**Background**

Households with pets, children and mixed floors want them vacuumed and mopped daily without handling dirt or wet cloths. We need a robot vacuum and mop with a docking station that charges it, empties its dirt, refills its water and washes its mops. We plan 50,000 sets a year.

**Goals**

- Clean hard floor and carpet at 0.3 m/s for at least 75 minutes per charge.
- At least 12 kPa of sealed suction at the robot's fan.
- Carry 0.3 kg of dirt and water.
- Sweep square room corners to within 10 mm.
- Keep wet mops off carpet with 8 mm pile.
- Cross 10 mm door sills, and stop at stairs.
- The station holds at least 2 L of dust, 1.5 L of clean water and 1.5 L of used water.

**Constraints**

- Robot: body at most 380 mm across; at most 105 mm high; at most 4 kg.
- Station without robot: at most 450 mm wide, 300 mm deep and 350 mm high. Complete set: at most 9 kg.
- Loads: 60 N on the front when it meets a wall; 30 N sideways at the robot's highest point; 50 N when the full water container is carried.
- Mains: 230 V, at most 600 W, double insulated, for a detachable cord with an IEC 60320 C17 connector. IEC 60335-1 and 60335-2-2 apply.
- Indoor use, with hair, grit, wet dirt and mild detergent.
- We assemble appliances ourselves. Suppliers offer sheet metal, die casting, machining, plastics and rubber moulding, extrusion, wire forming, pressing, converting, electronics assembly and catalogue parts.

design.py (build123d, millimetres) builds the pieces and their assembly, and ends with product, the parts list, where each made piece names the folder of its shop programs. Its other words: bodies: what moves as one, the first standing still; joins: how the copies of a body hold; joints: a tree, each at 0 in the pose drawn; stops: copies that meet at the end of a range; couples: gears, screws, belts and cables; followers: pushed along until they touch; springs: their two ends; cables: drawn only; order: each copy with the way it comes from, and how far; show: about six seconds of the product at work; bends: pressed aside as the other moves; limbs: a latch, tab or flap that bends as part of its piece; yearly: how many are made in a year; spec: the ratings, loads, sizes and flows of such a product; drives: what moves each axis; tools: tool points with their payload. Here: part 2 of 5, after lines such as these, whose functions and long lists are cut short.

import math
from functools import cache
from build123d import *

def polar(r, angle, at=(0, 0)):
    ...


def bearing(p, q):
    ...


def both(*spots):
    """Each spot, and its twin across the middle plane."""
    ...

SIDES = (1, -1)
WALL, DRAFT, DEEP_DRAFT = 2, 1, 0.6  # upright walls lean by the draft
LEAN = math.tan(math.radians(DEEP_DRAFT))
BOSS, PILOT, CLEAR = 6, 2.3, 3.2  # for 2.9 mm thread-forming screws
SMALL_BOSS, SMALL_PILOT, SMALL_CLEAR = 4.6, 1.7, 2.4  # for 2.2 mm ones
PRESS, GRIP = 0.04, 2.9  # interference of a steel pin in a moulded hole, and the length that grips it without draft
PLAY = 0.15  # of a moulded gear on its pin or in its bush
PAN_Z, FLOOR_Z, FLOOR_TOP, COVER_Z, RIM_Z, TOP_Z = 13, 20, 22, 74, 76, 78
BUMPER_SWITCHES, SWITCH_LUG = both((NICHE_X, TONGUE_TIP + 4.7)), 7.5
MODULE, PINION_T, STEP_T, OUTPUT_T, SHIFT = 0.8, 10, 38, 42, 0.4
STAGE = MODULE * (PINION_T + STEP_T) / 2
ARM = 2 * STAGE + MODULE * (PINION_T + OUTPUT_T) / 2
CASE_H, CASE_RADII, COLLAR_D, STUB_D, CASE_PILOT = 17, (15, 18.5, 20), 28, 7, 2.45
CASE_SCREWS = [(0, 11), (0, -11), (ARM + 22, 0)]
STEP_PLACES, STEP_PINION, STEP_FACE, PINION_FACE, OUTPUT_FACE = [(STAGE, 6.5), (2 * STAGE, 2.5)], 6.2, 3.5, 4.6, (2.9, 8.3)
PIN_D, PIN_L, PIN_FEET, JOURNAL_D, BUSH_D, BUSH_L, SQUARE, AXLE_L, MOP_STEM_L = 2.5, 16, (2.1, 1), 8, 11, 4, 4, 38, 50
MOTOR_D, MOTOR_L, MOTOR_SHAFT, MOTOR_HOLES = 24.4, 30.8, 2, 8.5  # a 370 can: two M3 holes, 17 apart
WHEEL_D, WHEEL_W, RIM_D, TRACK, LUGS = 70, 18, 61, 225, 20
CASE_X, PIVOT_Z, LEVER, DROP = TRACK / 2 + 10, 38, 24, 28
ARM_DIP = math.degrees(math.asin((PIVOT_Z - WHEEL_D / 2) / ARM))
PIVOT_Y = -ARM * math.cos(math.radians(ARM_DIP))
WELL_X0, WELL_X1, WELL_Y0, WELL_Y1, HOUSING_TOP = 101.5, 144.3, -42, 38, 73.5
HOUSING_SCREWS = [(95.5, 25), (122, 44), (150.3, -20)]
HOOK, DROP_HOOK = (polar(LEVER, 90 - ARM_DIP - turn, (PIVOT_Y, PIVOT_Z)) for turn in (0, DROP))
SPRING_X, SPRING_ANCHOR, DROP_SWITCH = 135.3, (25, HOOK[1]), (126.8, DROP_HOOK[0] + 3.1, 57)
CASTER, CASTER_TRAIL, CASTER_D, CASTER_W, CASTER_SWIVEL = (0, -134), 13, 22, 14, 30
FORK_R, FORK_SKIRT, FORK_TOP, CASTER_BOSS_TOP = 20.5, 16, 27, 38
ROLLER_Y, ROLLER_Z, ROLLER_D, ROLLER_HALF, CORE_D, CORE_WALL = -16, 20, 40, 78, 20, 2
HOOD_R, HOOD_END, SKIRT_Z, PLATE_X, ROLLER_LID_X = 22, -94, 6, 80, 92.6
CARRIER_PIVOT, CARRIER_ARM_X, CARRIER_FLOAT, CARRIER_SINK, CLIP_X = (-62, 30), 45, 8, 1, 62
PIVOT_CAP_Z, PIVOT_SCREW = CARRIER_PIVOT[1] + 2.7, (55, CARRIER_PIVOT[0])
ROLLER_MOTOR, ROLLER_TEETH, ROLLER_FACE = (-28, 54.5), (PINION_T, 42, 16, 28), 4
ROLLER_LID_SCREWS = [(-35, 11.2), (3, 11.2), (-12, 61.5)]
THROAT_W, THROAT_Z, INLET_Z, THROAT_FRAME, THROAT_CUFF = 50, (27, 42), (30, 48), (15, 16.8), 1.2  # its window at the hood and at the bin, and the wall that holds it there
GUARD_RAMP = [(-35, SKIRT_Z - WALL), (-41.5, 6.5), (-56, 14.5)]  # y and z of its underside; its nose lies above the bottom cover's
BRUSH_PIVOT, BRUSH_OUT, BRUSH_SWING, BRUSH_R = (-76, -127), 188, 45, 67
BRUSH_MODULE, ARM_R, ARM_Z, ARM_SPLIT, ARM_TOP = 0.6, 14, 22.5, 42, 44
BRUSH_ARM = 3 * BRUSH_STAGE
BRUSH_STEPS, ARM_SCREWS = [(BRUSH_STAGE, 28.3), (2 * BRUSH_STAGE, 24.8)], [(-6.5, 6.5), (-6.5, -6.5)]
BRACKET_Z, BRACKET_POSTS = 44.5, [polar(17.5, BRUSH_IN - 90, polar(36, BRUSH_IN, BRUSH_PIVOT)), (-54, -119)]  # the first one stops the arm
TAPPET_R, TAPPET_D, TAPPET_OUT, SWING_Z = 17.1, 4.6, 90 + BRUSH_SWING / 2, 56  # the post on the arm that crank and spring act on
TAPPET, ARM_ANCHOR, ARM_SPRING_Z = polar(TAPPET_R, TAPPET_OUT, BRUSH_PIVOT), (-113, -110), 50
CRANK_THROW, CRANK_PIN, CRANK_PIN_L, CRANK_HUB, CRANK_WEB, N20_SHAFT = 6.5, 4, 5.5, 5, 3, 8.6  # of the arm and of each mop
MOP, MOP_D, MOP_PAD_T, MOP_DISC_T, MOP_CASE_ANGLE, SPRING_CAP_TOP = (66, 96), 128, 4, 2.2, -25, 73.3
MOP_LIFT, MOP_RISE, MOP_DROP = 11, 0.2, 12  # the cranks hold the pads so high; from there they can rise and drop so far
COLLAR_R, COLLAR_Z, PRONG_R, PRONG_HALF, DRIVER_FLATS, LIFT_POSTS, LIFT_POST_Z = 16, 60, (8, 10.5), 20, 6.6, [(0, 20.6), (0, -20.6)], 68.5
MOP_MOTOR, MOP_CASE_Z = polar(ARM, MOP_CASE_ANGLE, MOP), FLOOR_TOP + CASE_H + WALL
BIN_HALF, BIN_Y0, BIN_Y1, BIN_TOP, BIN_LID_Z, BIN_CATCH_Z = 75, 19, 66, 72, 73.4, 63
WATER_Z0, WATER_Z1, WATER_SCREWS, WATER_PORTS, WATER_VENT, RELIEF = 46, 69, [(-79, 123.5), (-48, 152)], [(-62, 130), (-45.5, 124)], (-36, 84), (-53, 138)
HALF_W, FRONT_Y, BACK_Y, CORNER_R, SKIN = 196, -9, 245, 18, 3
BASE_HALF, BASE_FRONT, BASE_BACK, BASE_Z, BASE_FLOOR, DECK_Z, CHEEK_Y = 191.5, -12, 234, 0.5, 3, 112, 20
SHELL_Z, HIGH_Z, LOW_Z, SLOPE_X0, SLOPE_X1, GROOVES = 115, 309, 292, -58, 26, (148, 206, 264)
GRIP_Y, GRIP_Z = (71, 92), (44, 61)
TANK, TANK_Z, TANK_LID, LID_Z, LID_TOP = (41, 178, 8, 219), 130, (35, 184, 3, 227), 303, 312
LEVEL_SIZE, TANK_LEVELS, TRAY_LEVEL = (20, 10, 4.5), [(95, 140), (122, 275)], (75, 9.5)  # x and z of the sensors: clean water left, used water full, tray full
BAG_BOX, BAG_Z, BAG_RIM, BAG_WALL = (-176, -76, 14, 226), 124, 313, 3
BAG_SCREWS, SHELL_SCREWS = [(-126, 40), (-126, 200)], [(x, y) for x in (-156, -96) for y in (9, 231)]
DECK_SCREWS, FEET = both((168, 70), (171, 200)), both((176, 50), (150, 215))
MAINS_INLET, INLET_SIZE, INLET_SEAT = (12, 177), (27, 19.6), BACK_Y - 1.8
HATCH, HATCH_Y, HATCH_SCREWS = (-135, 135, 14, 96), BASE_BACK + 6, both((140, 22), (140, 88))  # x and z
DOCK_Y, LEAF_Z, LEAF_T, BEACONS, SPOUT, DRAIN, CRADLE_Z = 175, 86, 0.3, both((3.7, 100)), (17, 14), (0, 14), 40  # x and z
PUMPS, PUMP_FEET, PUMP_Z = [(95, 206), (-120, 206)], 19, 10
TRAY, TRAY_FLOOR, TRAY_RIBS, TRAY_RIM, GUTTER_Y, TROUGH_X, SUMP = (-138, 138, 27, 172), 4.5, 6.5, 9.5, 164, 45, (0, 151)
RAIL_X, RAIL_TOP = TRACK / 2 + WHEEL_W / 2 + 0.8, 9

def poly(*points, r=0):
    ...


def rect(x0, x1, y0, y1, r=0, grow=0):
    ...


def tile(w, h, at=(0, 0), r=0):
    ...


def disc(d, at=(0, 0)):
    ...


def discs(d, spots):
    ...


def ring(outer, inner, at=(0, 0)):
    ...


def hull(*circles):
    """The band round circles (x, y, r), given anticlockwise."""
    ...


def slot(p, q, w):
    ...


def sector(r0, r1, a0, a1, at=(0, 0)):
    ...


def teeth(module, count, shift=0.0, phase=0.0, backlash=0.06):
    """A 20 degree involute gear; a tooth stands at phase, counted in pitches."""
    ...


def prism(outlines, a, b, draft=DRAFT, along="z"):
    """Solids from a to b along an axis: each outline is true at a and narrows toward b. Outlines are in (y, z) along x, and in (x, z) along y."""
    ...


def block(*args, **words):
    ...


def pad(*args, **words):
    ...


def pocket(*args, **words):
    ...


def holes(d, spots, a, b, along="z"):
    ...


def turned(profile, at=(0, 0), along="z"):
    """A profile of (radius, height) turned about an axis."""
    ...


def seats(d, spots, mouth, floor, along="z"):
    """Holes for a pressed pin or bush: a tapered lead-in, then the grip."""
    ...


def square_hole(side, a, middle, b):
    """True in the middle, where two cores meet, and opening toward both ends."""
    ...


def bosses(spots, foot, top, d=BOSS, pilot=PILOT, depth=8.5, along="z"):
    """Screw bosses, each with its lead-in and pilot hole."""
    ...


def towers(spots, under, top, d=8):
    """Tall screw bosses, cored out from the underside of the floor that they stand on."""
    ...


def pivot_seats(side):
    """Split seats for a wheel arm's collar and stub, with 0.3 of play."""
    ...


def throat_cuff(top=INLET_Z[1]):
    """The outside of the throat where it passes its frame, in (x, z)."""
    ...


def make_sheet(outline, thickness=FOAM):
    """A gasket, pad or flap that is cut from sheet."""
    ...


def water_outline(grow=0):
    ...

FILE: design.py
def make_water_tank_lid():
    with BuildPart() as lid:
        pad(water_outline(), WATER_Z1, WATER_Z1 + 1.8, 0)
        pad(water_outline(-1.9) - water_outline(-3.1), WATER_Z1, WATER_Z1 - 2, 0)
        holes(2, [WATER_VENT], WATER_Z1, WATER_Z1 + 2)
    return lid.part


# ---------------------------------------------------------------- robot: gear set of the wheels and mops

ALONG_ARM = (0, math.cos(math.radians(ARM_DIP)), -math.sin(math.radians(ARM_DIP)))
WHEEL_BOXES = [Plane((s * CASE_X, PIVOT_Y, PIVOT_Z), x_dir=ALONG_ARM, z_dir=(s, 0, 0)).location for s in SIDES]
MOP_BOXES = [Plane((s * MOP_MOTOR[0], MOP_MOTOR[1], MOP_CASE_Z), x_dir=(s * (MOP[0] - MOP_MOTOR[0]), MOP[1] - MOP_MOTOR[1], 0), z_dir=(0, 0, -1)).location for s in SIDES]
BOXES = WHEEL_BOXES + MOP_BOXES
PIN_SPOTS, LID_FACE, BUSH_PLACES, JOURNAL_ENDS = [(x, 0) for x, _ in STEP_PLACES], CASE_H + WALL, (-1.8, 12.8), (-3, 16.5)


def case_outline(grow=0):
    nose, middle, tail = (r + grow for r in CASE_RADII)
    return hull((0, 0, nose), (STAGE, 0, middle), (ARM, 0, tail), (STAGE, 0, middle))


def make_gear_case():
    with BuildPart() as case:
        pad(case_outline(), CASE_H, 0, DEEP_DRAFT)
        pocket(case_outline(-1.7), CASE_H, WALL, DEEP_DRAFT)
        pad([disc(BOSS - 0.2, (x, y)) + rect(-2.6, 2.6, y, y * 1.28) for x, y in CASE_SCREWS[:2]], WALL, CASE_H, DEEP_DRAFT)
        pad(disc(BOSS + 0.3, CASE_SCREWS[2]), CASE_H, 0, DEEP_DRAFT)
        pocket(discs(CASE_PILOT, CASE_SCREWS[:2]), CASE_H, WALL, DEEP_DRAFT)
        for end in (0, CASE_H):  # a mop's lift frame is screwed to its far end
            pocket(disc(CASE_PILOT, CASE_SCREWS[2]), end, CASE_H / 2, DEEP_DRAFT)
        pad(ring(COLLAR_D, MOTOR_D + 0.2), 0, -6, DEEP_DRAFT)
        for x, z in STEP_PLACES:
            pad(disc(5.5, (x, 0)), WALL, z - 0.2)
        pad(disc(BUSH_D + 3.6, (ARM, 0)), BUSH_PLACES[0] - 0.9, BUSH_PLACES[0] + BUSH_L, 0)
        seats(BUSH_D, [(ARM, 0)], BUSH_PLACES[0] + BUSH_L, BUSH_PLACES[0])
        holes(JOURNAL_D + 0.6, [(ARM, 0)], JOURNAL_ENDS[0], 0)
        for at, foot in zip(PIN_SPOTS, PIN_FEET):  # blind here and in the lid, so the pins are shut in and need only half the grip
            holes(PIN_D - PRESS / 2, [at], foot, CASE_H)
        holes(6.3, [(0, 0)], 0, WALL)
        holes(CLEAR, both((MOTOR_HOLES, 0)), 0, WALL)
    return case.part


def make_gear_lid(side=0):
    """The lid of a wheel's case (side 1 or -1) has the pivot stub and the spring's lever; a mop's has none."""
    with BuildPart() as lid:
        pad(case_outline() + disc(BOSS + 0.3, CASE_SCREWS[2]), CASE_H, LID_FACE, 0)
        for x, z in STEP_PLACES:
            pad(disc(5.5, (x, 0)), CASE_H, z + STEP_PINION + STEP_FACE + 0.2)
        pad(disc(BUSH_D + 3.4, (ARM, 0)), CASE_H, BUSH_PLACES[1])
        if side:
            pad(hull((0, 0, 8), (0, side * LEVER, 4)), CASE_H, LID_FACE, 0)
            pad(disc(5, (0, side * LEVER)), CASE_H, 2.5, DEEP_DRAFT)
            pocket(disc(2.2, (0, side * LEVER)), LID_FACE, 4.5, DEEP_DRAFT)
            pad(disc(STUB_D + 3), LID_FACE, WELL_X1 - CASE_X - 0.2)
            pad(disc(STUB_D), LID_FACE, WELL_X1 - CASE_X + WALL, 0)
            pocket(disc(4), CASE_H, WELL_X1 - CASE_X)
        seats(BUSH_D, [(ARM, 0)], BUSH_PLACES[1], BUSH_PLACES[1] + BUSH_L)
        holes(JOURNAL_D + 0.6, [(ARM, 0)], 0, LID_FACE)
        for at, foot in zip(PIN_SPOTS, PIN_FEET):
            holes(PIN_D - PRESS / 2, [at], 0, foot + PIN_L + 0.1)
        holes(CLEAR, CASE_SCREWS, CASE_H, LID_FACE)
    return lid.part


def make_pinion(module=MODULE, face=PINION_FACE):
    with BuildPart() as pinion:
        pad(teeth(module, PINION_T, SHIFT), 0, face, 0)
        holes(MOTOR_SHAFT - PRESS, [(0, 0)], 0, face)
    return pinion.part


def make_step_gear(module=MODULE, counts=(PINION_T, STEP_T), pinion=STEP_PINION, face=STEP_FACE, bore=PIN_D + PLAY, shifts=(SHIFT, -SHIFT)):
    """A pinion with a wheel on top of it."""
    with BuildPart() as gear:
        pad(teeth(module, counts[0], shifts[0]), 0, pinion, 0)
        pad(teeth(module, counts[1], shifts[1], 0.5), pinion, pinion + face, 0)
        pocket(ring(module * (counts[1] - 7.5), bore + 4), pinion + face, pinion + face - 1.2, 0)
        holes(bore, [(0, 0)], 0, pinion + face)
    return gear.part


MOP_JOURNAL_END = MOP_CASE_Z - (COLLAR_Z - MOP_DROP)


def make_output_gear(sliding):
    """A wheel's axle is pressed in. A mop's stem slides in its square, and a longer journal with two flats takes the driver."""
    (low, high), tip = OUTPUT_FACE, MOP_JOURNAL_END if sliding else JOURNAL_ENDS[0]
    with BuildPart() as gear:
        pad(teeth(MODULE, OUTPUT_T, -SHIFT, 0.5), low, high, 0)
        pocket(ring(27, 10), high, high - 1.5, 0)
        pocket(ring(27, 10), low, low + 1.5, 0)
        for face, shoulder, end in ((low, BUSH_PLACES[0] + BUSH_L + 0.2, JOURNAL_ENDS[0]), (high, BUSH_PLACES[1] - 0.2, JOURNAL_ENDS[1])):
            pad(disc(9.4), face, shoulder)
            pad(disc(JOURNAL_D - PLAY), shoulder, end, DEEP_DRAFT)
        if sliding:
            pad(disc(JOURNAL_D - 0.27), JOURNAL_ENDS[0], tip)
            pocket(disc(9) - tile(10, DRIVER_FLATS), tip, tip + GRIP, 0)
        square_hole(SQUARE + 0.2 if sliding else SQUARE - PRESS, tip, high, JOURNAL_ENDS[1])
    return gear.part


AXLE_HEAD = (7.5, 1.6)


def make_square_axle(length=AXLE_L):
    """A wheel's axle, which is knurled inside its gear, or a mop's stem."""
    with BuildPart() as axle:
        pad(tile(SQUARE, SQUARE), 0, length, 0)
        pad(disc(AXLE_HEAD[0]), 0, -AXLE_HEAD[1], 0)
    return axle.part


def make_wheel_hub():
    """Lies about z, its middle at z = 0; the gear case is on the +z side."""
    half = WHEEL_W / 2
    with BuildPart() as hub:
        for s in SIDES:
            pad(ring(RIM_D, RIM_D - 4.4), 0, s * half)
            pad([slot(polar(4.5, a), polar(RIM_D / 2 - 2, a), 1.6) for a in range(0, 360, 60)], 0, s * 4.5)
        pad(disc(RIM_D - 3), -1, 1, 0)
        pad(ring(RIM_D + 2.4, RIM_D - 2) - [slot(polar(RIM_D / 2 + 1.6, a), polar(RIM_D, a), 3) for a in range(15, 360, 30)], -1, 1, 0)  # keys the tyre
        pad(disc(9.5), 0, 1.6 - half)
        pad(disc(9.5), 0, half - 2.2)
        square_hole(SQUARE - PRESS, 1.6 - half, 0, half - 2.2)
    return hub.part


def make_tyre():
    half = WHEEL_W / 2
    with BuildPart() as tyre:
        for s in SIDES:
            pad(disc(WHEEL_D), 0, s * half)
            pocket([slot(polar(WHEEL_D / 2 - 0.5, a), polar(WHEEL_D, a), 3) for a in (360 * (k + 0.5 + s / 4) / LUGS for k in range(LUGS))], s * half, s * 1, 2)
        add(make_wheel_hub(), mode=Mode.SUBTRACT)
        add(turned([(0, -half), (RIM_D / 2 - 1, -half), (RIM_D / 2 - 1, half), (0, half)]), mode=Mode.SUBTRACT)
    return tyre.part


def housing_form(side):
    outline = [(WELL_X0 - WALL, WELL_Y1 + WALL), (WELL_X1 + WALL, WELL_Y1 + WALL), (WELL_X1 + WALL, PIVOT_Y - 6), (CASE_X - 0.3, PIVOT_Y - 6), (CASE_X - 0.3, PIVOT_Y - 18), (CASE_X - 3.3, PIVOT_Y - 18), (CASE_X - 3.3, WELL_Y0 - WALL), (WELL_X0 - WALL, WELL_Y0 - WALL)]
    return block(poly(*[(side * x, y) for x, y in outline]), PIVOT_Z, HOUSING_TOP, DEEP_DRAFT)


def spring_window(side):
    """The opening in the roof through which the spring is hooked into its shelf."""
    return block(rect(side * (SPRING_X - 4.5), side * (SPRING_X + 4.5), SPRING_ANCHOR[0] - 0.5, WELL_Y1 - 0.3), SPRING_ANCHOR[1] + 1.2, HOUSING_TOP, -DEEP_DRAFT)


def make_wheel_housing(side):
    roof = HOUSING_TOP - WALL
    flip = lambda points: [(side * x, y) for x, y in points]
    with BuildPart() as housing:
        add(housing_form(side))
        pad([slot(at, wall, 7) for at, wall in zip(flip(HOUSING_SCREWS), flip([(WELL_X0, 25), (122, WELL_Y1), (WELL_X1, -20)]))], PIVOT_Z, PIVOT_Z + WALL, 0)
        pocket(poly(*flip([(WELL_X0, WELL_Y0), (CASE_X - 0.4, WELL_Y0), (CASE_X - 0.4, -90), (WELL_X1, -90), (WELL_X1, WELL_Y1), (WELL_X0, WELL_Y1)])), PIVOT_Z, roof, DEEP_DRAFT)
        add(pivot_seats(side), mode=Mode.SUBTRACT)
        pad(rect(side * (CASE_X + 3), side * (CASE_X + 5.4), -8, 8), roof, WHEEL_D / 2 + CASE_RADII[2] - 0.03, DEEP_DRAFT)  # the arm bears on this
        pad(rect(side * (CASE_X + CASE_H + 0.2), side * (WELL_X1 + 0.5), DROP_HOOK[0] + 3.9, DROP_HOOK[0] + 6.3), roof, DROP_HOOK[1] - 1.5, DEEP_DRAFT)  # and its lever meets this
        pad(rect(side * (SPRING_X - 4), side * (SPRING_X + 4), SPRING_ANCHOR[0], WELL_Y1 + 0.5), SPRING_ANCHOR[1] - 1.2, SPRING_ANCHOR[1] + 1.2, 0)
        holes(2.4, [(side * SPRING_X, SPRING_ANCHOR[0] + 3.7)], SPRING_ANCHOR[1] - 2, SPRING_ANCHOR[1] + 2)
        add(spring_window(side), mode=Mode.SUBTRACT)
        bosses([(side * DROP_SWITCH[0], DROP_SWITCH[1] + SWITCH_LUG)], roof, DROP_SWITCH[2] + 4, SMALL_BOSS, SMALL_PILOT, 10)
        holes(CLEAR, flip(HOUSING_SCREWS), PIVOT_Z, PIVOT_Z + WALL)
    return housing.part


MOP_Z, DRIVER_Z, COLLAR_TOP = MOP_LIFT + MOP_PAD_T, COLLAR_Z - MOP_DROP, COLLAR_Z + 5
STEM_END, MOP_SPRING_Z = COLLAR_TOP - MOP_STEM_L, (COLLAR_Z + WALL + 0.8, SPRING_CAP_TOP - 1.8)
FRAME_SCREWS = [polar(CASE_SCREWS[2][0] - ARM, 180 + s * MOP_CASE_ANGLE) for s in SIDES]  # the left mop uses the first, the right one the second
LIFT_STAND, N20_HOLES = Pos(COLLAR_R + 0.9, 0, COLLAR_Z - CRANK_PIN / 2 - CRANK_THROW), both((4.5, 0))


def make_crank():
    """Pressed on an N20's shaft. Its tail meets a stop at one dead centre, and its web one at the end of the stroke."""
    with BuildPart() as crank:
        pad(hull((0, 0, 3.2), (CRANK_THROW, 0, 2.5)) + rect(-1.5, 1.5, 0, 8), CRANK_HUB, CRANK_HUB - CRANK_WEB, 0)
        pad(disc(6.2), CRANK_HUB - CRANK_WEB, 0, 0)
        pad(disc(CRANK_PIN, (CRANK_THROW, 0)), CRANK_HUB, CRANK_HUB + CRANK_PIN_L, 0.5)
        pocket(disc(3 - PRESS) - rect(-2, 2, 1, 2), 0, CRANK_HUB, 0)  # the shaft, with its flat
    return crank.part


def crank_stand(stand, foot, stops):
    """A wall with two gussets for an N20, and pillars (y, y, top) that stop its crank. In the stand's frame the shaft ends at the origin, and points to -x."""
    foot -= stand.position.Z
    wall = block(rect(N20_SHAFT - WALL - 0.1, N20_SHAFT + 0.05, -8.6, 8.6), foot, 5.5, 0.5)
    gussets = [block(poly((N20_SHAFT - 1, foot), (N20_SHAFT + 5, foot), (N20_SHAFT - 1, 5)), s * 6, s * 9, 0, "y") & block(rect(0, 20, s * 6.6, s * 8.3), foot, 6, 0.5) for s in SIDES]
    return [stand * solid for solid in [wall, *gussets, *(block(rect(0.2, CRANK_WEB, y0, y1), foot, top, 0.5) for y0, y1, top in stops)]]


def crank_stand_holes(stand):
    return [stand * hole for hole in prism([disc(4.2), *discs(1.8, N20_HOLES)], N20_SHAFT - WALL - 0.5, N20_SHAFT + 0.5, 0, "x")]


def make_lift_frame():
    """Stands on a mop's gear case, round its bush, and carries the lift motor and the spring cap."""
    top = MOP_CASE_Z + WALL
    with BuildPart() as frame:
        pad(disc(21) + slot(*LIFT_POSTS, 9) + [slot((0, 0), at, 7) for at in FRAME_SCREWS] + rect(0, COLLAR_R + N20_SHAFT + 6.5, -9, 9), MOP_CASE_Z, top, 0)
        towers(LIFT_POSTS, MOP_CASE_Z, LIFT_POST_Z)
        add(crank_stand(LIFT_STAND, top, [(6.2, 8.6, -1.5)]))
        add(crank_stand_holes(LIFT_STAND), mode=Mode.SUBTRACT)
        holes(BUSH_D + 3.8, [(0, 0)], MOP_CASE_Z, top)
        holes(CLEAR, FRAME_SCREWS, MOP_CASE_Z, top)
    return frame.part


def make_mop_driver():
    """Keyed on the gear's flats, and welded on ultrasonically in a shear joint. Its prongs pass the torque to the collar far from the axis, so that the mop slides freely while it turns."""
    with BuildPart() as driver:
        pad(disc(2 * PRONG_R[1] + 0.4), DRIVER_Z, DRIVER_Z - GRIP, 0)
        pad([sector(*PRONG_R, a - PRONG_HALF, a + PRONG_HALF) for a in (0, 180)], DRIVER_Z, COLLAR_Z + 3, 0.5)
        pocket(disc(JOURNAL_D - 0.35) & tile(10, DRIVER_FLATS - PRESS), DRIVER_Z, DRIVER_Z - GRIP, 0)
    return driver.part


def make_mop_collar():
    """Pressed on the stem, under its head; the crank lifts its rim."""
    with BuildPart() as collar:
        pad(disc(2 * COLLAR_R), COLLAR_Z, COLLAR_Z + WALL, 0)
        pad(disc(8.2), COLLAR_Z + WALL, COLLAR_TOP)
        pocket([sector(PRONG_R[0] - 0.3, PRONG_R[1] + 0.3, a - PRONG_HALF - 1, a + PRONG_HALF + 1) for a in (0, 180)], COLLAR_Z, COLLAR_Z + WALL, 0)
        pocket(tile(SQUARE - PRESS, SQUARE - PRESS), COLLAR_Z, COLLAR_TOP, 0)
    return collar.part


def make_spring_cap():
    """Bridges the lift frame's posts, and holds the spring that presses on the collar."""
    with BuildPart() as cap:
        pad(slot(*LIFT_POSTS, 8) + disc(18), LIFT_POST_Z, LIFT_POST_Z + WALL, 0)
        pad(disc(14), LIFT_POST_Z + WALL, SPRING_CAP_TOP)
        pocket(disc(10.6), LIFT_POST_Z, MOP_SPRING_Z[1])
        holes(CLEAR, LIFT_POSTS, LIFT_POST_Z, LIFT_POST_Z + WALL)
    return cap.part


def make_mop_disc():
    with BuildPart() as mop:
        pad(disc(MOP_D - 6), MOP_Z, MOP_Z + MOP_DISC_T, 0)
        pocket([sector(28, 48, a + 11, a + 49) for a in range(0, 360, 60)], MOP_Z, MOP_Z + MOP_DISC_T, 0)  # water drips through
        pad(disc(10), MOP_Z, FLOOR_TOP - MOP_RISE)
        pad(disc(10), MOP_Z, STEM_END - 2.9, 0)
        pocket(tile(SQUARE + 0.2, SQUARE + 0.2), STEM_END, FLOOR_TOP, 0)
        holes(6.15, [(0, 0)], MOP_LIFT, STEM_END)
    return mop.part


def make_mop_pad():
    return make_sheet(ring(MOP_D, 16), MOP_PAD_T)


# ---------------------------------------------------------------- robot: caster

CASTER_PLACE = Pos(*CASTER) * Rot(0, 0, CASTER_SWIVEL)
CASTER_AXLE, CASTER_SIDE = (-CASTER_TRAIL, CASTER_D / 2), (*polar(1, CASTER_SWIVEL), 0)


def fork_bore(side):
    return prism(disc(3 - 2 * PRESS, CASTER_AXLE), side * 11, side * (CASTER_W / 2), 0, "x")


def fork_form():
    return turned([(0, FORK_TOP), (4, FORK_TOP), (4.1, FORK_TOP - 2), (FORK_R - 1.5, FORK_TOP - 2), (FORK_R - 0.2, FORK_TOP - 3.3), (FORK_R, FORK_SKIRT), (0, FORK_SKIRT)])


def make_caster_fork():
    with BuildPart() as fork:
        add(fork_form())
        pocket(disc(2 * FORK_R - 3.2), FORK_SKIRT, FORK_TOP - 4)
        cheek = hull((*CASTER_AXLE, 3.6), (-7, 8, 3), (14, FORK_SKIRT, 3), (-1, FORK_TOP + 3, 16))  # its lower edge is a ramp that lifts the wheel onto a sill
        for s in SIDES:
            add(block(cheek, s * 5, s * 12, 0, "x") & block(rect(s * (CASTER_W / 2 + 0.2), s * 10.2, -18, 16.8), FORK_TOP - 4, 0, DEEP_DRAFT))
            add([web & fork_form() for web in prism([rect(s * 6, s * 11.5, k * FORK_R, k * 14) for k in SIDES], FORK_TOP - 4, FORK_SKIRT)])
        pocket(tile(CASTER_W + 0.8, 14, (0, -FORK_R + 1)), FORK_SKIRT, FORK_TOP - 4.5)
        holes(4 - PRESS, [(0, 0)], 0, FORK_TOP)
        add(fork_bore(1) + fork_bore(-1), mode=Mode.SUBTRACT)
    return fork.part


def make_caster_wheel():
    half, r = CASTER_W / 2, CASTER_D / 2
    with BuildPart() as wheel:
        with BuildSketch() as section:
            with BuildLine():
                ThreePointArc((r - 2, -half), (r, 0), (r - 2, half))
                Polyline((r - 2, half), (r - 3.4, half), (r - 3.6, 1), (3.5, 1), (3.3, half), (1.6, half), (1.6, -half), (3.3, -half), (3.5, -1), (r - 3.6, -1), (r - 3.4, -half), (r - 2, -half))
            make_face()
        add(turned(section.face()))
    return wheel.part


STEM_L = CASTER_BOSS_TOP + 2.4 - (FORK_TOP - 4)
STEM, STEM_GROOVE = [(0, -1.2), (3.2, -1.2), (3.5, -0.9), (3.5, 0), (2, 0), (2, STEM_L - 0.3), (1.7, STEM_L), (0, STEM_L)], (STEM_L - 2.3, STEM_L - 1.65)


def make_caster_stem():
    with BuildPart() as stem:
        add(turned(STEM))
        pocket(ring(5, 3.2), *STEM_GROOVE, 0)  # for an E-clip, DIN 6799
    return stem.part


# ---------------------------------------------------------------- robot: roller

ROLLER = (ROLLER_Y, ROLLER_Z)
ROLLER_STAGES = [MODULE * (a + b) / 2 for a, b in (ROLLER_TEETH[:2], ROLLER_TEETH[2:])]
SPAN = math.dist(ROLLER, ROLLER_MOTOR)
ROLLER_STEP = polar(ROLLER_STAGES[1], bearing(ROLLER, ROLLER_MOTOR) - math.degrees(math.acos((ROLLER_STAGES[1] ** 2 + SPAN**2 - ROLLER_STAGES[0] ** 2) / (2 * ROLLER_STAGES[1] * SPAN))), ROLLER)
ROLLER_MOTOR_HOLES = [polar(MOTOR_HOLES, a, ROLLER_MOTOR) for a in (45, 225)]
ROLLER_CASE = [(ROLLER_Y - 23.7, SKIRT_Z + 2), (ROLLER_Y - 18.8, SKIRT_Z), (ROLLER_Y + 23.7, SKIRT_Z), (ROLLER_Y + 24, ROLLER_Z), (ROLLER_Y + 23.5, 50), (-9, 66.5), (ROLLER_Y - 23.4, 66.5), (ROLLER_Y - 24, ROLLER_Z)]
GEAR_X, ROLLER_PIN_X, CLIP_Z, CLIP_LEDGE = PLATE_X + BUSH_L + 0.2, PLATE_X + 1.5, ROLLER_Z + 1.5, 1.4


def meshed(driver, angle, driver_t, driven, driven_t):
    """The angle at which a gear, drawn with a gap on its x axis, meshes with a driver whose tooth stands at angle."""
    line = bearing(driver, driven)
    return line + 180 + (line - angle) * driver_t / driven_t


def arch(r):
    """The hood's section, with skirts that flare a little."""
    return hull((*ROLLER, r), (ROLLER_Y, -30, r + 0.55))


def above_guard(lift=0):
    """All that lies above the guard and its ramp, in (y, z)."""
    return poly(*[(y, z + WALL + lift) for y, z in GUARD_RAMP], (GUARD_RAMP[-1][0], 80), (40, 80), (40, SKIRT_Z + lift))


def carrier_drive_holes():
    spots = [(BUSH_D - PRESS, ROLLER), (6.3, ROLLER_MOTOR), *((CLEAR, at) for at in ROLLER_MOTOR_HOLES)]
    pin = prism(disc(PIN_D - PRESS, ROLLER_STEP), ROLLER_LID_X, ROLLER_PIN_X, 0, "x")
    return pin + prism([disc(d, at) for d, at in spots], ROLLER_LID_X, PLATE_X - 1, 0, "x") + prism(discs(PILOT, ROLLER_LID_SCREWS), ROLLER_LID_X, PLATE_X + WALL, 0, "x")


def carrier_throat():
    return prism(rect(-THROAT_W / 2, THROAT_W / 2, *THROAT_Z, 2), ROLLER_Y + 26, ROLLER_Y + 21, 0, "y")


def make_roller_carrier():
    outer, end = HOOD_R + WALL, HOOD_END - WALL
    with BuildPart() as carrier:
        for z in (ROLLER_Z + outer + 1, SKIRT_Z):
            add(block(disc(2 * outer, ROLLER) if z > ROLLER_Z else rect(ROLLER_Y - 30, ROLLER_Y + 30, 0, 30), end, PLATE_X + 1, 0, "x") & block(rect(end, PLATE_X + 2, ROLLER_Y - outer, ROLLER_Y + outer), ROLLER_Z, z, DEEP_DRAFT))
        pad(rect(-THROAT_W / 2 - 5, THROAT_W / 2 + 5, ROLLER_Y, ROLLER_Y + outer), ROLLER_Z, ROLLER_Z + outer + 1, DEEP_DRAFT)
        add(block(poly(*ROLLER_CASE), PLATE_X - 1, PLATE_X + WALL, 0, "x") & block(poly((PLATE_X - 0.35, 0), (PLATE_X + 5, 0), (PLATE_X + 5, 70), (PLATE_X + 0.1, 70), (PLATE_X - 0.35, ROLLER_Z)), -60, 20, 0, "y"))
        pad(poly(*ROLLER_CASE), PLATE_X + WALL, ROLLER_LID_X, DEEP_DRAFT, "x")
        pocket(Face(poly(*ROLLER_CASE).outer_wire().offset_2d(-1.6, Kind.INTERSECTION)), ROLLER_LID_X, PLATE_X + WALL, DEEP_DRAFT, "x")
        pad(discs(BOSS + 1.6, ROLLER_LID_SCREWS), PLATE_X + WALL, ROLLER_LID_X, DEEP_DRAFT, "x")
        pad([disc(BUSH_D + 3.6, ROLLER), disc(5.5, ROLLER_STEP)], PLATE_X + WALL, PLATE_X + BUSH_L, 0, "x")
        for s in SIDES:
            x = s * CARRIER_ARM_X
            arm = slot(CARRIER_PIVOT, (ROLLER_Y - HOOD_R + 5, CARRIER_PIVOT[1]), 7) + poly((ROLLER_Y - outer - 2.5, CARRIER_PIVOT[1]), (ROLLER_Y - outer - 1, ROLLER_Z), (ROLLER_Y, ROLLER_Z), (ROLLER_Y, CARRIER_PIVOT[1]))
            add([block(arm, x - 2, x + 2, 0, "x") & block(rect(x - 1.5, x + 1.5, -80, 10), CARRIER_PIVOT[1], z, DEEP_DRAFT) for z in (ROLLER_Z, CARRIER_PIVOT[1] + 4)])
            pad(disc(5, CARRIER_PIVOT), x, x + s * 6.2, 0, "x")
        pad([rect(s * CLIP_X - 6, s * CLIP_X + 6, ROLLER_Y - outer - CLIP_LEDGE, ROLLER_Y + outer + CLIP_LEDGE) for s in SIDES], ROLLER_Z, CLIP_Z, 0)  # ledges for the guard's clips
        add(block(arch(HOOD_R), HOOD_END - 1, PLATE_X + 1, 0, "x") & block(rect(HOOD_END, PLATE_X + 0.05, -60, 30), SKIRT_Z, 50, DEEP_DRAFT), mode=Mode.SUBTRACT)
        pocket(rect(-THROAT_W / 2 - 3, THROAT_W / 2 + 3, ROLLER_Y + 2, ROLLER_Y + HOOD_R + 0.05), SKIRT_Z, ROLLER_Z + HOOD_R + 1, DEEP_DRAFT)
        pocket(rect(ROLLER_Y - 30, ROLLER_Y, 0, SKIRT_Z + 6) - above_guard(), end - 1, PLATE_X + 1, 0, "x")
        add(carrier_drive_holes() + carrier_throat(), mode=Mode.SUBTRACT)
    return carrier.part


def make_pivot_cap():
    """Shuts a pin of the carrier in its seat; its screw hole lies at the origin, and the pin toward -x."""
    with BuildPart() as cap:
        pad(rect(CARRIER_ARM_X + 2 - PIVOT_SCREW[0], 3.5, -4.8, 4.8, 1.5), 0, WALL, 0)
        holes(CLEAR, [(0, 0)], 0, WALL)
    return cap.part


def make_roller_lid():
    with BuildPart() as lid:
        pad(poly(*ROLLER_CASE), ROLLER_LID_X, ROLLER_LID_X + 1.8, 0, "x")
        pad(disc(5.5, ROLLER_STEP), ROLLER_LID_X, ROLLER_LID_X - 0.3, 0, "x")
        pad(disc(3, (ROLLER_Y, ROLLER_Z - 3.2)), ROLLER_LID_X, GEAR_X + 4.2, along="x")  # keeps the drive gear in
        holes(CLEAR, ROLLER_LID_SCREWS, ROLLER_LID_X, ROLLER_LID_X + 2, "x")
        holes(PIN_D - PRESS, [ROLLER_STEP], ROLLER_LID_X - 1, ROLLER_LID_X + 1, "x")
    return lid.part


def make_roller_gear():
    with BuildPart() as gear:
        pad(teeth(MODULE, ROLLER_TEETH[3], -0.15, 0.5), 0, ROLLER_FACE, 0)
        pocket(ring(16.5, 11.5), 0, 1.5, 0)
        pad(disc(JOURNAL_D - PLAY), 0, -BUSH_L, 0)
        pocket(tile(SQUARE + 0.3, SQUARE + 0.3), -BUSH_L, 3, 0)
    return gear.part


def make_roller_core():
    with BuildPart() as core:
        pad(ring(CORE_D, CORE_D - 2 * CORE_WALL), -ROLLER_HALF, ROLLER_HALF, 0)
    return core.part


VANES = 6


def vane_section():
    return disc(CORE_D + 3) + [poly(polar(11, a + 6), polar(ROLLER_D / 2, a - 16), polar(ROLLER_D / 2, a - 19.5), polar(11, a - 7)) for a in range(0, 360, 360 // VANES)] - disc(CORE_D - 0.5)


def make_roller_vanes():
    """The vanes trail; they throw dirt backward and up, into the throat."""
    with BuildPart() as vanes:
        pad(vane_section(), -ROLLER_HALF, ROLLER_HALF, 0)
    return vanes.part


def make_roller_plug(driven):
    """Its flange stands on z = 0; the driven one ends in a square, the other takes the idler's pin."""
    with BuildPart() as plug:
        pad(disc(CORE_D + 5), 0, 1.6, 0)
        pad(ring(CORE_D - 2 * CORE_WALL - 0.15, CORE_D - 7.6), 0, -7, DEEP_DRAFT)
        if driven:
            pad(tile(SQUARE + 0.05, SQUARE + 0.05), 1.6, 8.4, DEEP_DRAFT)
        else:
            pad(disc(6.4), 0, -6)
            pad(disc(4.6), 1.6, 2.2, 0)
            seats(3, [(0, 0)], -6, 2.2)
    return plug.part


IDLER_X = -ROLLER_HALF - 2.2


def make_roller_cap():
    outline = arch(HOOD_R - 0.25) & above_guard()
    with BuildPart() as cap:
        pad(outline, IDLER_X - 4, IDLER_X - 5.8, 0, "x")
        pad(outline - (arch(HOOD_R - 1.85) & above_guard(1.6)), IDLER_X - 4, IDLER_X - 1, 0, "x")
        pad(disc(13.8, ROLLER), IDLER_X - 4, IDLER_X, along="x")
        seats(10, [ROLLER], IDLER_X, IDLER_X - 4, "x")  # takes a 623 bearing
        holes(7.5, [ROLLER], IDLER_X - 4, IDLER_X - 6, "x")
    return cap.part


GUARD_REACH, GUARD_X, GUARD_MOUTH = HOOD_R + WALL + CLIP_LEDGE + 0.2, (HOOD_END - WALL - 2, PLATE_X + WALL), ROLLER_HALF + 1
SQUEEGEE_ROOT, SQUEEGEE_LEAN, SQUEEGEE_W, SQUEEGEE_T = (ROLLER_Y + 18.2, SKIRT_Z + 2), 45, 10.3, 1  # y and z of its upper edge
CLIP_HOOK = [(0.2, SKIRT_Z), (0, CLIP_Z + 0.1), (-CLIP_LEDGE, CLIP_Z + 0.1), (-CLIP_LEDGE, CLIP_Z + 0.9), (0.3, CLIP_Z + 4), (1.3, CLIP_Z + 4)]  # outward from the reach, and z
CLIP_TAB = [(1.7, 16.5), (6, 16.5), (5.9, 13), (4.8, 13), (4.7, 15), (1.75, 15)]


def clip_windows():
    return [rect(s * CLIP_X - 5.2, s * CLIP_X + 5.2, ROLLER_Y + k * (GUARD_REACH - CLIP_LEDGE - 0.3), ROLLER_Y + k * (GUARD_REACH + 0.2)) for s in SIDES for k in SIDES]

def make_roller_guard():
    """Its ramp lifts the carrier over a sill. Four square hooks hold it; a finger draws the rear two back by their tabs, and it swings off the front ones."""
    under, back, (ramp_y, _) = SKIRT_Z - WALL, ROLLER_Y + GUARD_REACH + 1.6, GUARD_RAMP[0]
    land_y, land_z = SQUEEGEE_ROOT
    with BuildPart() as guard:
        pad(rect(*GUARD_X, ramp_y, back), SKIRT_Z, under, 0)
        pad(poly(*GUARD_RAMP, *[(y, z + WALL) for y, z in GUARD_RAMP[::-1]]), GUARD_X[0], ROLLER_LID_X + 2, 0, "x")
        pad(rect(-GUARD_MOUTH, GUARD_MOUTH, land_y, ROLLER_Y + HOOD_R - 0.2), SKIRT_Z, land_z, 0)
        pocket(poly((ROLLER_Y - 17, land_z), SQUEEGEE_ROOT, polar(10, -SQUEEGEE_LEAN, SQUEEGEE_ROOT), (ROLLER_Y - 17, 0)), -GUARD_MOUTH, GUARD_MOUTH, 0, "x")  # its rear edge is the squeegee's land
        pocket(clip_windows(), SKIRT_Z + 5, under, 0)
        pad(tile(1.8, 24, (IDLER_X - 6.9, ROLLER_Y)), SKIRT_Z, SKIRT_Z + 3, 0)  # locks the roller's cap
        pad([tile(1.6, 20, (HOOD_END - WALL / 2 + s * 2, ROLLER_Y)) for s in SIDES], SKIRT_Z, SKIRT_Z + 3, 0)  # straddle the hood's end wall
        front = poly(*[(ROLLER_Y - GUARD_REACH - u, z) for u, z in CLIP_HOOK + [(1.7, SKIRT_Z)]]) & above_guard(-1)
        rear = poly(*[(ROLLER_Y + GUARD_REACH + u, z) for u, z in CLIP_HOOK + CLIP_TAB + [(1.6, SKIRT_Z)]])
        for s in SIDES:
            width = block(tile(10, 80, (s * CLIP_X, ROLLER_Y)), SKIRT_Z, CLIP_Z + 5)
            add([arm & width for arm in prism([front, rear], s * CLIP_X - 6, s * CLIP_X + 6, 0, "x")])
    return guard.part


def make_squeegee():
    """Trails on the floor behind the roller: it keeps thrown dirt in, and makes the air come from the front."""
    return make_sheet(rect(0.3 - GUARD_MOUTH, GUARD_MOUTH - 0.3, 0, SQUEEGEE_W), SQUEEGEE_T)


HOOD_BACK = ROLLER_Y + HOOD_R + WALL
THROAT_CREST = (HOOD_BACK + THROAT_FRAME[0] - 0.8) / 2
THROAT_FOLD, THROAT_WALL = 8, 0.7  # the fold's depth, and its wall at the crest
THROAT_LIP_Y, CLAMP_WALL, CLAMP_BARB_Y, CLAMP_BARB_W = HOOD_BACK - 2.9, 1.2, HOOD_BACK + 0.7, 12
THROAT_WINDOWS = [(-THROAT_W / 2, THROAT_W / 2, *z, 2) for z in (THROAT_Z, (INLET_Z[0] - 2, INLET_Z[1] - 2), INLET_Z)]  # at the hood, the crest and the bin


def fold(*rings):
    """A loft through (window, growth, y)."""
    return Solid.make_loft([(Plane.XZ.offset(-y) * rect(*window, grow=grow)).outer_wire() for window, grow, y in rings], ruled=True)


def throat_passage():
    (front, crest, rear), depth = THROAT_WINDOWS, THROAT_FOLD - THROAT_WALL
    rings = [(front, -0.9, THROAT_LIP_Y), (front, -0.8, HOOD_BACK + 0.6), (crest, depth, THROAT_CREST - 0.55), (crest, depth, THROAT_CREST + 0.55)]
    return fold(*rings, (rear, 0, THROAT_FRAME[0] - 1.3), (rear, 0.1, THROAT_FRAME[1] + 0.8), (rear, 1.8, BIN_Y0 + 0.7))


def make_throat():
    """A bellows of one deep fold, of 30 Shore A. Its front cuff snaps into the hood and floats with it; its rear cuff stays in the chassis, with a lip that presses on the bin."""
    (front, crest, rear), (frame_front, frame_back) = THROAT_WINDOWS, THROAT_FRAME
    with BuildPart() as throat:
        pad(rect(*front, grow=0.6), THROAT_LIP_Y, HOOD_BACK - 2.1, 0, "y")
        pad(rect(*front, grow=0.1), HOOD_BACK - 2.1, HOOD_BACK, 0, "y")
        add(fold((front, 0.6, HOOD_BACK), (crest, THROAT_FOLD, THROAT_CREST - 1.2), (crest, THROAT_FOLD, THROAT_CREST + 1.2), (rear, THROAT_CUFF, frame_front - 0.8)))
        pad(rect(*rear, grow=THROAT_CUFF + 1.5), frame_front - 0.8, frame_front, 0, "y")
        pad(throat_cuff(), frame_front, frame_back, 0, "y")
        pad(rect(*rear, grow=THROAT_CUFF + 1.5), frame_back, frame_back + 0.8, 0, "y")
        add(fold((rear, THROAT_CUFF, frame_back + 0.8), (rear, 2.6, BIN_Y0 + 0.7)))
        add(throat_passage(), mode=Mode.SUBTRACT)
    return throat.part


def make_front_throat_clamp():
    """Snaps into the front cuff from inside the hood; it squeezes the cuff against its window, and its flange covers the lip."""
    window, grow, face, end = THROAT_WINDOWS[0], -0.7, THROAT_LIP_Y - CLAMP_WALL, CLAMP_BARB_Y + 1.5
    with BuildPart() as clamp:
        pad(rect(*window, grow=0.6), THROAT_LIP_Y, face, 0, "y")
        pad(rect(*window, grow=grow), THROAT_LIP_Y, end, along="y")
        chamfer(clamp.edges().group_by(Axis.Y)[-1], 0.3)
        barb_side = [(CLAMP_BARB_Y, 0.9), (CLAMP_BARB_Y, 0.3), (end - 0.3, 0.9)]  # y, and inward from the window
        pad([poly(*[(y, z + s * u) for y, u in barb_side]) for s, z in zip(SIDES, THROAT_Z)], -CLAMP_BARB_W / 2, CLAMP_BARB_W / 2, 0, "x")
        pocket(rect(*window[:4], 2.5, grow=grow - CLAMP_WALL), face, end, along="y")
    return clamp.part


def make_rear_throat_clamp():
    """Pressed into the rear cuff from behind; it squeezes the cuff against its frame."""
    window, grow, face, end = THROAT_WINDOWS[2], 0.25, THROAT_FRAME[1] + 0.8, THROAT_FRAME[0] - 0.8
    with BuildPart() as clamp:
        pad(rect(*window, grow=grow), face, end, along="y")
        chamfer(clamp.edges().group_by(Axis.Y)[0], 0.3)
        pocket(rect(*window, grow=grow - CLAMP_WALL), face, end, along="y")
    return clamp.part


# ---------------------------------------------------------------- robot: side brush

ARM_PLACE = Pos(*BRUSH_PIVOT) * Rot(0, 0, BRUSH_OUT)
ARM_FLOOR, BRUSH_PINS, BRUSH_STEP = ARM_Z + 1.8, [(x, 0) for x, _ in BRUSH_STEPS], (5.5, 3)
SMALL_MOTOR_HOLES, BRUSH_SEAT, SHAFT_STEPS = both((6.15, 0)), 11, (29.2, 33.6, 37)
BRUSH_PIN_L, BRUSH_PIN_FEET = 14, (25.6, 23.4)


def arm_outline(grow=0):
    return slot((0, 0), (BRUSH_ARM, 0), 2 * (ARM_R + grow))


def make_brush_arm():
    with BuildPart() as arm:
        pad(arm_outline(), ARM_SPLIT, ARM_Z, DEEP_DRAFT)
        fillet(arm.edges().group_by(Axis.Z)[0], 1.5)
        pocket(arm_outline(-1.6), ARM_SPLIT, ARM_FLOOR, DEEP_DRAFT)
        add(turned([(2.4, ARM_FLOOR), (2.4, FLOOR_Z), (4, FLOOR_Z), (4, FLOOR_TOP), (6, FLOOR_TOP), (6, ARM_Z), (4, ARM_FLOOR)]))  # pivot
        pad(disc(10, (BRUSH_ARM, 0)), ARM_FLOOR + 0.7, FLOOR_Z - 1)
        for x, z in BRUSH_STEPS:
            pad(disc(4.6, (x, 0)), ARM_FLOOR, z - 0.2)
        pocket(disc(7.2, (BRUSH_ARM, 0)), ARM_FLOOR + 0.7, FLOOR_Z - 1, DEEP_DRAFT)
        for at, foot in zip(BRUSH_PINS, BRUSH_PIN_FEET):
            holes(2 - PRESS, [at], foot, ARM_SPLIT)
        pad(discs(8, ARM_SCREWS), ARM_FLOOR, ARM_SPLIT - 10, DEEP_DRAFT)
        pocket(discs(4.8, ARM_SCREWS), ARM_Z, ARM_SPLIT - 11.8, DEEP_DRAFT)
        holes(SMALL_CLEAR, ARM_SCREWS, ARM_Z, ARM_SPLIT)
    return arm.part


def spring_post(d, at, foot, top):
    """A post with a groove for the hook of the arm's spring."""
    r = lambda z: d / 2 - (z - foot) * LEAN
    low, high = ARM_SPRING_Z - 0.8, ARM_SPRING_Z + 0.8
    return turned([(0, foot), (d / 2, foot), (r(low), low), (r(low) - 0.23, ARM_SPRING_Z), (r(high), high), (r(top), top), (0, top)], at)


def make_brush_arm_cover():
    tappet = polar(TAPPET_R, TAPPET_OUT - BRUSH_OUT)
    with BuildPart() as cover:
        pad(arm_outline(), ARM_SPLIT, ARM_TOP, 0)
        fillet(cover.edges().group_by(Axis.Z)[-1], 1)
        pad(hull((0, 0, 9), (*tappet, 3.6)), ARM_SPLIT, ARM_TOP, 0)
        add(spring_post(TAPPET_D, tappet, ARM_TOP, SWING_Z + CRANK_THROW + 1.5))
        pad(ring(25.6, 20.4), ARM_TOP, BRACKET_Z - 0.2)
        pad(ring(24, 20.4), BRACKET_Z - 0.2, BRACKET_Z + 2.6, 0)
        for x, z in BRUSH_STEPS:
            pad(disc(4.6, (x, 0)), ARM_SPLIT, z + sum(BRUSH_STEP) + 0.2, DEEP_DRAFT)
        pad(disc(7.6, (BRUSH_ARM, 0)), ARM_SPLIT, SHAFT_STEPS[1] + 0.2)
        bosses(ARM_SCREWS, ARM_SPLIT, ARM_SPLIT - 10, SMALL_BOSS, SMALL_PILOT, 10)
        pocket(disc(4.4, (BRUSH_ARM, 0)), SHAFT_STEPS[1] + 0.2, ARM_SPLIT, DEEP_DRAFT)
        for at, foot in zip(BRUSH_PINS, BRUSH_PIN_FEET):
            holes(2 - PRESS, [at], ARM_Z, foot + BRUSH_PIN_L + 0.1)
        holes(6.3, [(0, 0)], ARM_SPLIT, ARM_TOP)
        holes(2.2, SMALL_MOTOR_HOLES, ARM_SPLIT, ARM_TOP)
    return cover.part


def make_brush_shaft():
    """The last gear, with its shaft and the square for the brush."""
    with BuildPart() as shaft:
        pad(teeth(BRUSH_MODULE, STEP_T, -SHIFT, 0.5), ARM_FLOOR + 0.9, SHAFT_STEPS[0], 0)
        pad(disc(5), *SHAFT_STEPS[:2], DEEP_DRAFT)
        pad(disc(4.2), *SHAFT_STEPS[1:], DEEP_DRAFT)
        pad(disc(7), ARM_FLOOR + 0.9, FLOOR_Z - 3, DEEP_DRAFT)
        pad(tile(4.8, 4.8), FLOOR_Z - 3, BRUSH_SEAT, DEEP_DRAFT)
        pocket(disc(SMALL_PILOT), BRUSH_SEAT, BRUSH_SEAT + 8, DEEP_DRAFT)
        pocket(disc(2.2), SHAFT_STEPS[2], BRUSH_SEAT + 10, DEEP_DRAFT)
    return shaft.part


TUFT_KNEE, TUFT_DROOP, TUFT_ANGLES, SLEEVE_R, SLEEVE_T = (19, 10), 10, (77, 197, 317), 35, 3.8  # radius and height at which the arms begin to droop
TUFT_PLACES = [Rot(0, 0, a) * Pos(TUFT_KNEE[0], 0, TUFT_KNEE[1]) * Rot(0, 90 + TUFT_DROOP, 0) for a in TUFT_ANGLES]
SLEEVE = [(0, TUFT_KNEE[1]), TUFT_KNEE, polar(SLEEVE_R - TUFT_KNEE[0], -TUFT_DROOP, TUFT_KNEE)]  # its middle line


def make_bristle_tuft():
    """Lies along z; it is bound where the sleeve holds it, and spreads toward the floor."""
    return make_round((0, 5), (1, 5), (1, SLEEVE_R - TUFT_KNEE[0] + 1), (1.55, BRUSH_R - TUFT_KNEE[0] + 0.5), (0, BRUSH_R - TUFT_KNEE[0] + 0.5))


def make_side_brush():
    """A rubber hub with three arms, moulded round the tufts."""
    star = disc(15) + [Rot(0, 0, a) * poly((0, -3.2), (SLEEVE_R + 1, -2.4), (SLEEVE_R + 1, 2.4), (0, 3.2)) for a in TUFT_ANGLES]
    with BuildPart() as brush:
        add(turned([(r, z - SLEEVE_T / 2) for r, z in SLEEVE[:2]] + [(SLEEVE[2][0] - 0.3, SLEEVE[2][1] - SLEEVE_T / 2), SLEEVE[2], (SLEEVE[2][0] - 0.3, SLEEVE[2][1] + SLEEVE_T / 2)] + [(r, z + SLEEVE_T / 2) for r, z in SLEEVE[1::-1]]))
        add(prism(star, 0, FLOOR_Z, 0), mode=Mode.INTERSECT)
        add(turned([(0, BRUSH_SEAT), (7, BRUSH_SEAT), (5.4, PAN_Z), (5.2, FLOOR_Z - 3.2), (0, FLOOR_Z - 3.2)]))
        pocket(tile(4.95, 4.95), FLOOR_Z, BRUSH_SEAT, 0)
        holes(SMALL_CLEAR, [(0, 0)], 0, BRUSH_SEAT)
        add([at * make_bristle_tuft() for at in TUFT_PLACES], mode=Mode.SUBTRACT)
    return brush.part


SWING_STAND = Pos(TAPPET[0] - (TAPPET_D + CRANK_PIN) / 2 + 0.1 + CRANK_THROW, BRUSH_PIVOT[1] + TAPPET_R + TAPPET_D / 2 + 0.6, SWING_Z) * Rot(0, 0, 90)  # the spring passes in front of the crank and its stops


def make_arm_bracket():
    """The arm's upper bearing. It carries the swing motor and the spring's anchor, and the end of its slot stops the arm swung out."""
    top, (x, y, _) = BRACKET_Z + WALL, SWING_STAND.position
    tappet_way = [sector(TAPPET_R - 2.6, TAPPET_R + 2.6, TAPPET_OUT - BRUSH_SWING - 10, TAPPET_OUT, BRUSH_PIVOT), disc(TAPPET_D + 0.02, TAPPET)]
    with BuildPart() as bracket:
        pad(hull((*BRUSH_PIVOT, 14.5), (x + 14, y - 2, 4), (x + 7, y + 12, 3), (*BRACKET_POSTS[0], 4.5), (*ARM_ANCHOR, 3.5)) + slot(BRUSH_PIVOT, BRACKET_POSTS[1], 9), BRACKET_Z, top, 0)
        add(crank_stand(SWING_STAND, top, [(-4.2, -1.5, -5), (-8.6, -6.5, -2.5)]) + [spring_post(3.6, ARM_ANCHOR, top, ARM_SPRING_Z + 3)])
        add(crank_stand_holes(SWING_STAND), mode=Mode.SUBTRACT)
        pocket([disc(24.3, BRUSH_PIVOT), *tappet_way, *discs(CLEAR, BRACKET_POSTS)], BRACKET_Z, top, 0)
    return bracket.part


# ---------------------------------------------------------------- station


def shell_form(inset, rear_inset):
    """The shell's body; its top falls in an S from the dust side to the tank side."""
    high, low, run = HIGH_Z - inset, LOW_Z - inset, (SLOPE_X1 - SLOPE_X0) / 2.4
    with BuildSketch() as front:
        with BuildLine():
            Bezier((SLOPE_X0, high), (SLOPE_X0 + run, high), (SLOPE_X1 - run, low), (SLOPE_X1, low))
            Polyline((SLOPE_X1, low), (HALF_W + 5, low), (HALF_W + 5, 0), (-HALF_W - 5, 0), (-HALF_W - 5, high), (SLOPE_X0, high))
        make_face()
    plan = rect(inset - HALF_W, HALF_W - inset, FRONT_Y + inset, BACK_Y - rear_inset, CORNER_R - inset / 2)
    return (block(plan, SHELL_Z, HIGH_Z + 5, DEEP_DRAFT) & block(front.face(), FRONT_Y - 5, BACK_Y + 5, 0, "y")).solid()


@cache
def shell_grooves():
    """Three level grooves across the back, with the exhaust slots in their floors."""
    floor = block(rect(-HALF_W - 0.4, HALF_W + 0.4, 0, BACK_Y - 2.6, CORNER_R), SHELL_Z, HIGH_Z, DEEP_DRAFT)
    bands = prism([poly((BACK_Y - 20, z - 2), (BACK_Y + 8, z - 7.5), (BACK_Y + 8, z + 7.5), (BACK_Y - 20, z + 2)) for z in GROOVES], -HALF_W - 3, HALF_W + 3, 0, "x")
    slots = prism([tile(16, 4, (x, z), 1.5) for x in (-50, -28, -6, 16) for z in GROOVES], BACK_Y + 8, BACK_Y - 8, 0, "y")
    return [(band - floor).solid() for band in bands] + slots


def shell_inlet():
    """Seat and cut-out for a snap-in IEC 60320 C18 inlet."""
    width, height = INLET_SIZE
    return prism(tile(width + 6, height + 6, MAINS_INLET, 3), INLET_SEAT, BACK_Y + 2, 0, "y") + prism(tile(width + 0.3, height + 0.3, MAINS_INLET, 2), BACK_Y + 2, BACK_Y - 7, 0, "y")


def make_shell():
    with BuildPart() as shell:
        add(shell_form(0, 0))
        fillet([e for e in shell.edges() if e.bounding_box().min.Z > LOW_Z - 1 and e.bounding_box().size.Y < BACK_Y or abs(e.center().X) > HALF_W - 5 and e.center().Z > LOW_Z - 1], 2)
        add(shell_form(SKIN, 4.2), mode=Mode.SUBTRACT)
        add(shell_grooves() + shell_inlet(), mode=Mode.SUBTRACT)
        pocket(rect(*BAG_BOX, 10, grow=0.4), HIGH_Z, HIGH_Z - SKIN, 0)
        pocket(rect(*TANK, 10, grow=4) + rect(TANK_LEVELS[0][0] - 13, TANK_LEVELS[1][0] + 13, TANK[2] + 20, TANK[3] + 11, 2), LOW_Z, LOW_Z - SKIN, 0)  # the notch passes the well's sensors
        holes(CLEAR, SHELL_SCREWS, HIGH_Z, HIGH_Z - SKIN)
    return shell.part


def base_form():
    return block(rect(-BASE_HALF, BASE_HALF, -60, BASE_BACK, 8), DECK_Z, BASE_Z, DEEP_DRAFT)


def base_grips(side):
    """The shallow finger grip in a side wall, parted by a rib."""
    middle = sum(GRIP_Y) / 2
    return prism([rect(*span, *GRIP_Z, 1) for span in ((GRIP_Y[0], middle - 1), (middle + 1, GRIP_Y[1]))], side * (BASE_HALF + 1), side * (BASE_HALF - 1.6), 0, "x")


def base_hatch():
    """Hoses and plugs behind the dock wall are reached through this opening in the back."""
    return prism(rect(*HATCH, 3), HATCH_Y + 1, BASE_BACK - 5, DRAFT, "y")


def make_base():
    with BuildPart() as base:
        add(base_form())
        pocket(rect(SKIN - BASE_HALF, BASE_HALF - SKIN, -70, BASE_BACK - SKIN, 5), DECK_Z, BASE_FLOOR, DEEP_DRAFT)
        with BuildSketch() as mouth:  # the side walls sweep forward into the floor's lip
            with BuildLine():
                Polyline((CHEEK_Y, 24), (CHEEK_Y + 1, DECK_Z), (-80, DECK_Z), (-80, 0), (BASE_FRONT - 0.2, 0), (BASE_FRONT, 7), (CHEEK_Y - 15, 9))
                RadiusArc((CHEEK_Y - 15, 9), (CHEEK_Y, 24), -16.5)
            make_face()
        pocket(mouth.face(), -HALF_W, HALF_W, 0, "x")
        # wheels and roller stay on the ground, and two flared rails guide the tyres in
        rail = [(RAIL_X + 6, BASE_FRONT + 0.5), (RAIL_X, BASE_FRONT + 11), (RAIL_X, TRAY[2] - 17)]
        edge = [(RAIL_X + 6, -30), *rail[:2], (RAIL_X, TRAY[2] - 5)]
        pocket(poly(*edge, *[(-x, y) for x, y in edge[::-1]]), BASE_FLOOR, 0, 0)
        pad([poly(*[(s * x, y) for x, y in rail + [(x + 2.4, y) for x, y in rail[::-1]]]) for s in SIDES], BASE_FLOOR, RAIL_TOP)
        pad(rect(-170, 170, DOCK_Y + WALL + 0.1, DOCK_Y + WALL + 1.9), BASE_FLOOR, BASE_FLOOR + 3, 0)  # backs the dock wall
        pad([rect(s * (TRAY[1] + 0.3), s * (TRAY[1] + 1.9), TRAY[2] + 30, TRAY[3] - 30) for s in SIDES], BASE_FLOOR, BASE_FLOOR + 2.5, 0)  # the tray slides between these
        pad([rect(side * 176, side * (BASE_HALF - 2.5), y, y + 1.8) for side in SIDES for y in (DOCK_Y - 1.9, DOCK_Y + WALL + 0.1)], BASE_FLOOR, 24, DEEP_DRAFT)
        towers(DECK_SCREWS, BASE_Z, DECK_Z, 13.6)
        bosses([(x, y + k * PUMP_FEET) for x, y in PUMPS for k in SIDES], BASE_FLOOR, PUMP_Z, depth=8.2)
        pad(discs(15, FEET), BASE_FLOOR, BASE_FLOOR + 2, 0)
        holes(10.6, FEET, BASE_Z, BASE_FLOOR)
        pad(rect(*HATCH, 3, grow=2.4), BASE_BACK - 2, HATCH_Y, along="y")
        bosses(HATCH_SCREWS, BASE_BACK - 2, HATCH_Y, depth=8, along="y")
        add(base_grips(1) + base_grips(-1) + base_hatch(), mode=Mode.SUBTRACT)
    return base.part


def make_service_cover():
    with BuildPart() as cover:
        pad(rect(HATCH[0] - 7, HATCH[1] + 7, *HATCH[2:], 3, grow=2.4), HATCH_Y, HATCH_Y + WALL, 0, "y")
        pad(rect(*HATCH, 3, grow=-0.4) - rect(*HATCH, 3, grow=-1.9), HATCH_Y, HATCH_Y - 3, 0, "y")
        holes(CLEAR, HATCH_SCREWS, HATCH_Y, HATCH_Y + WALL, "y")
    return cover.part
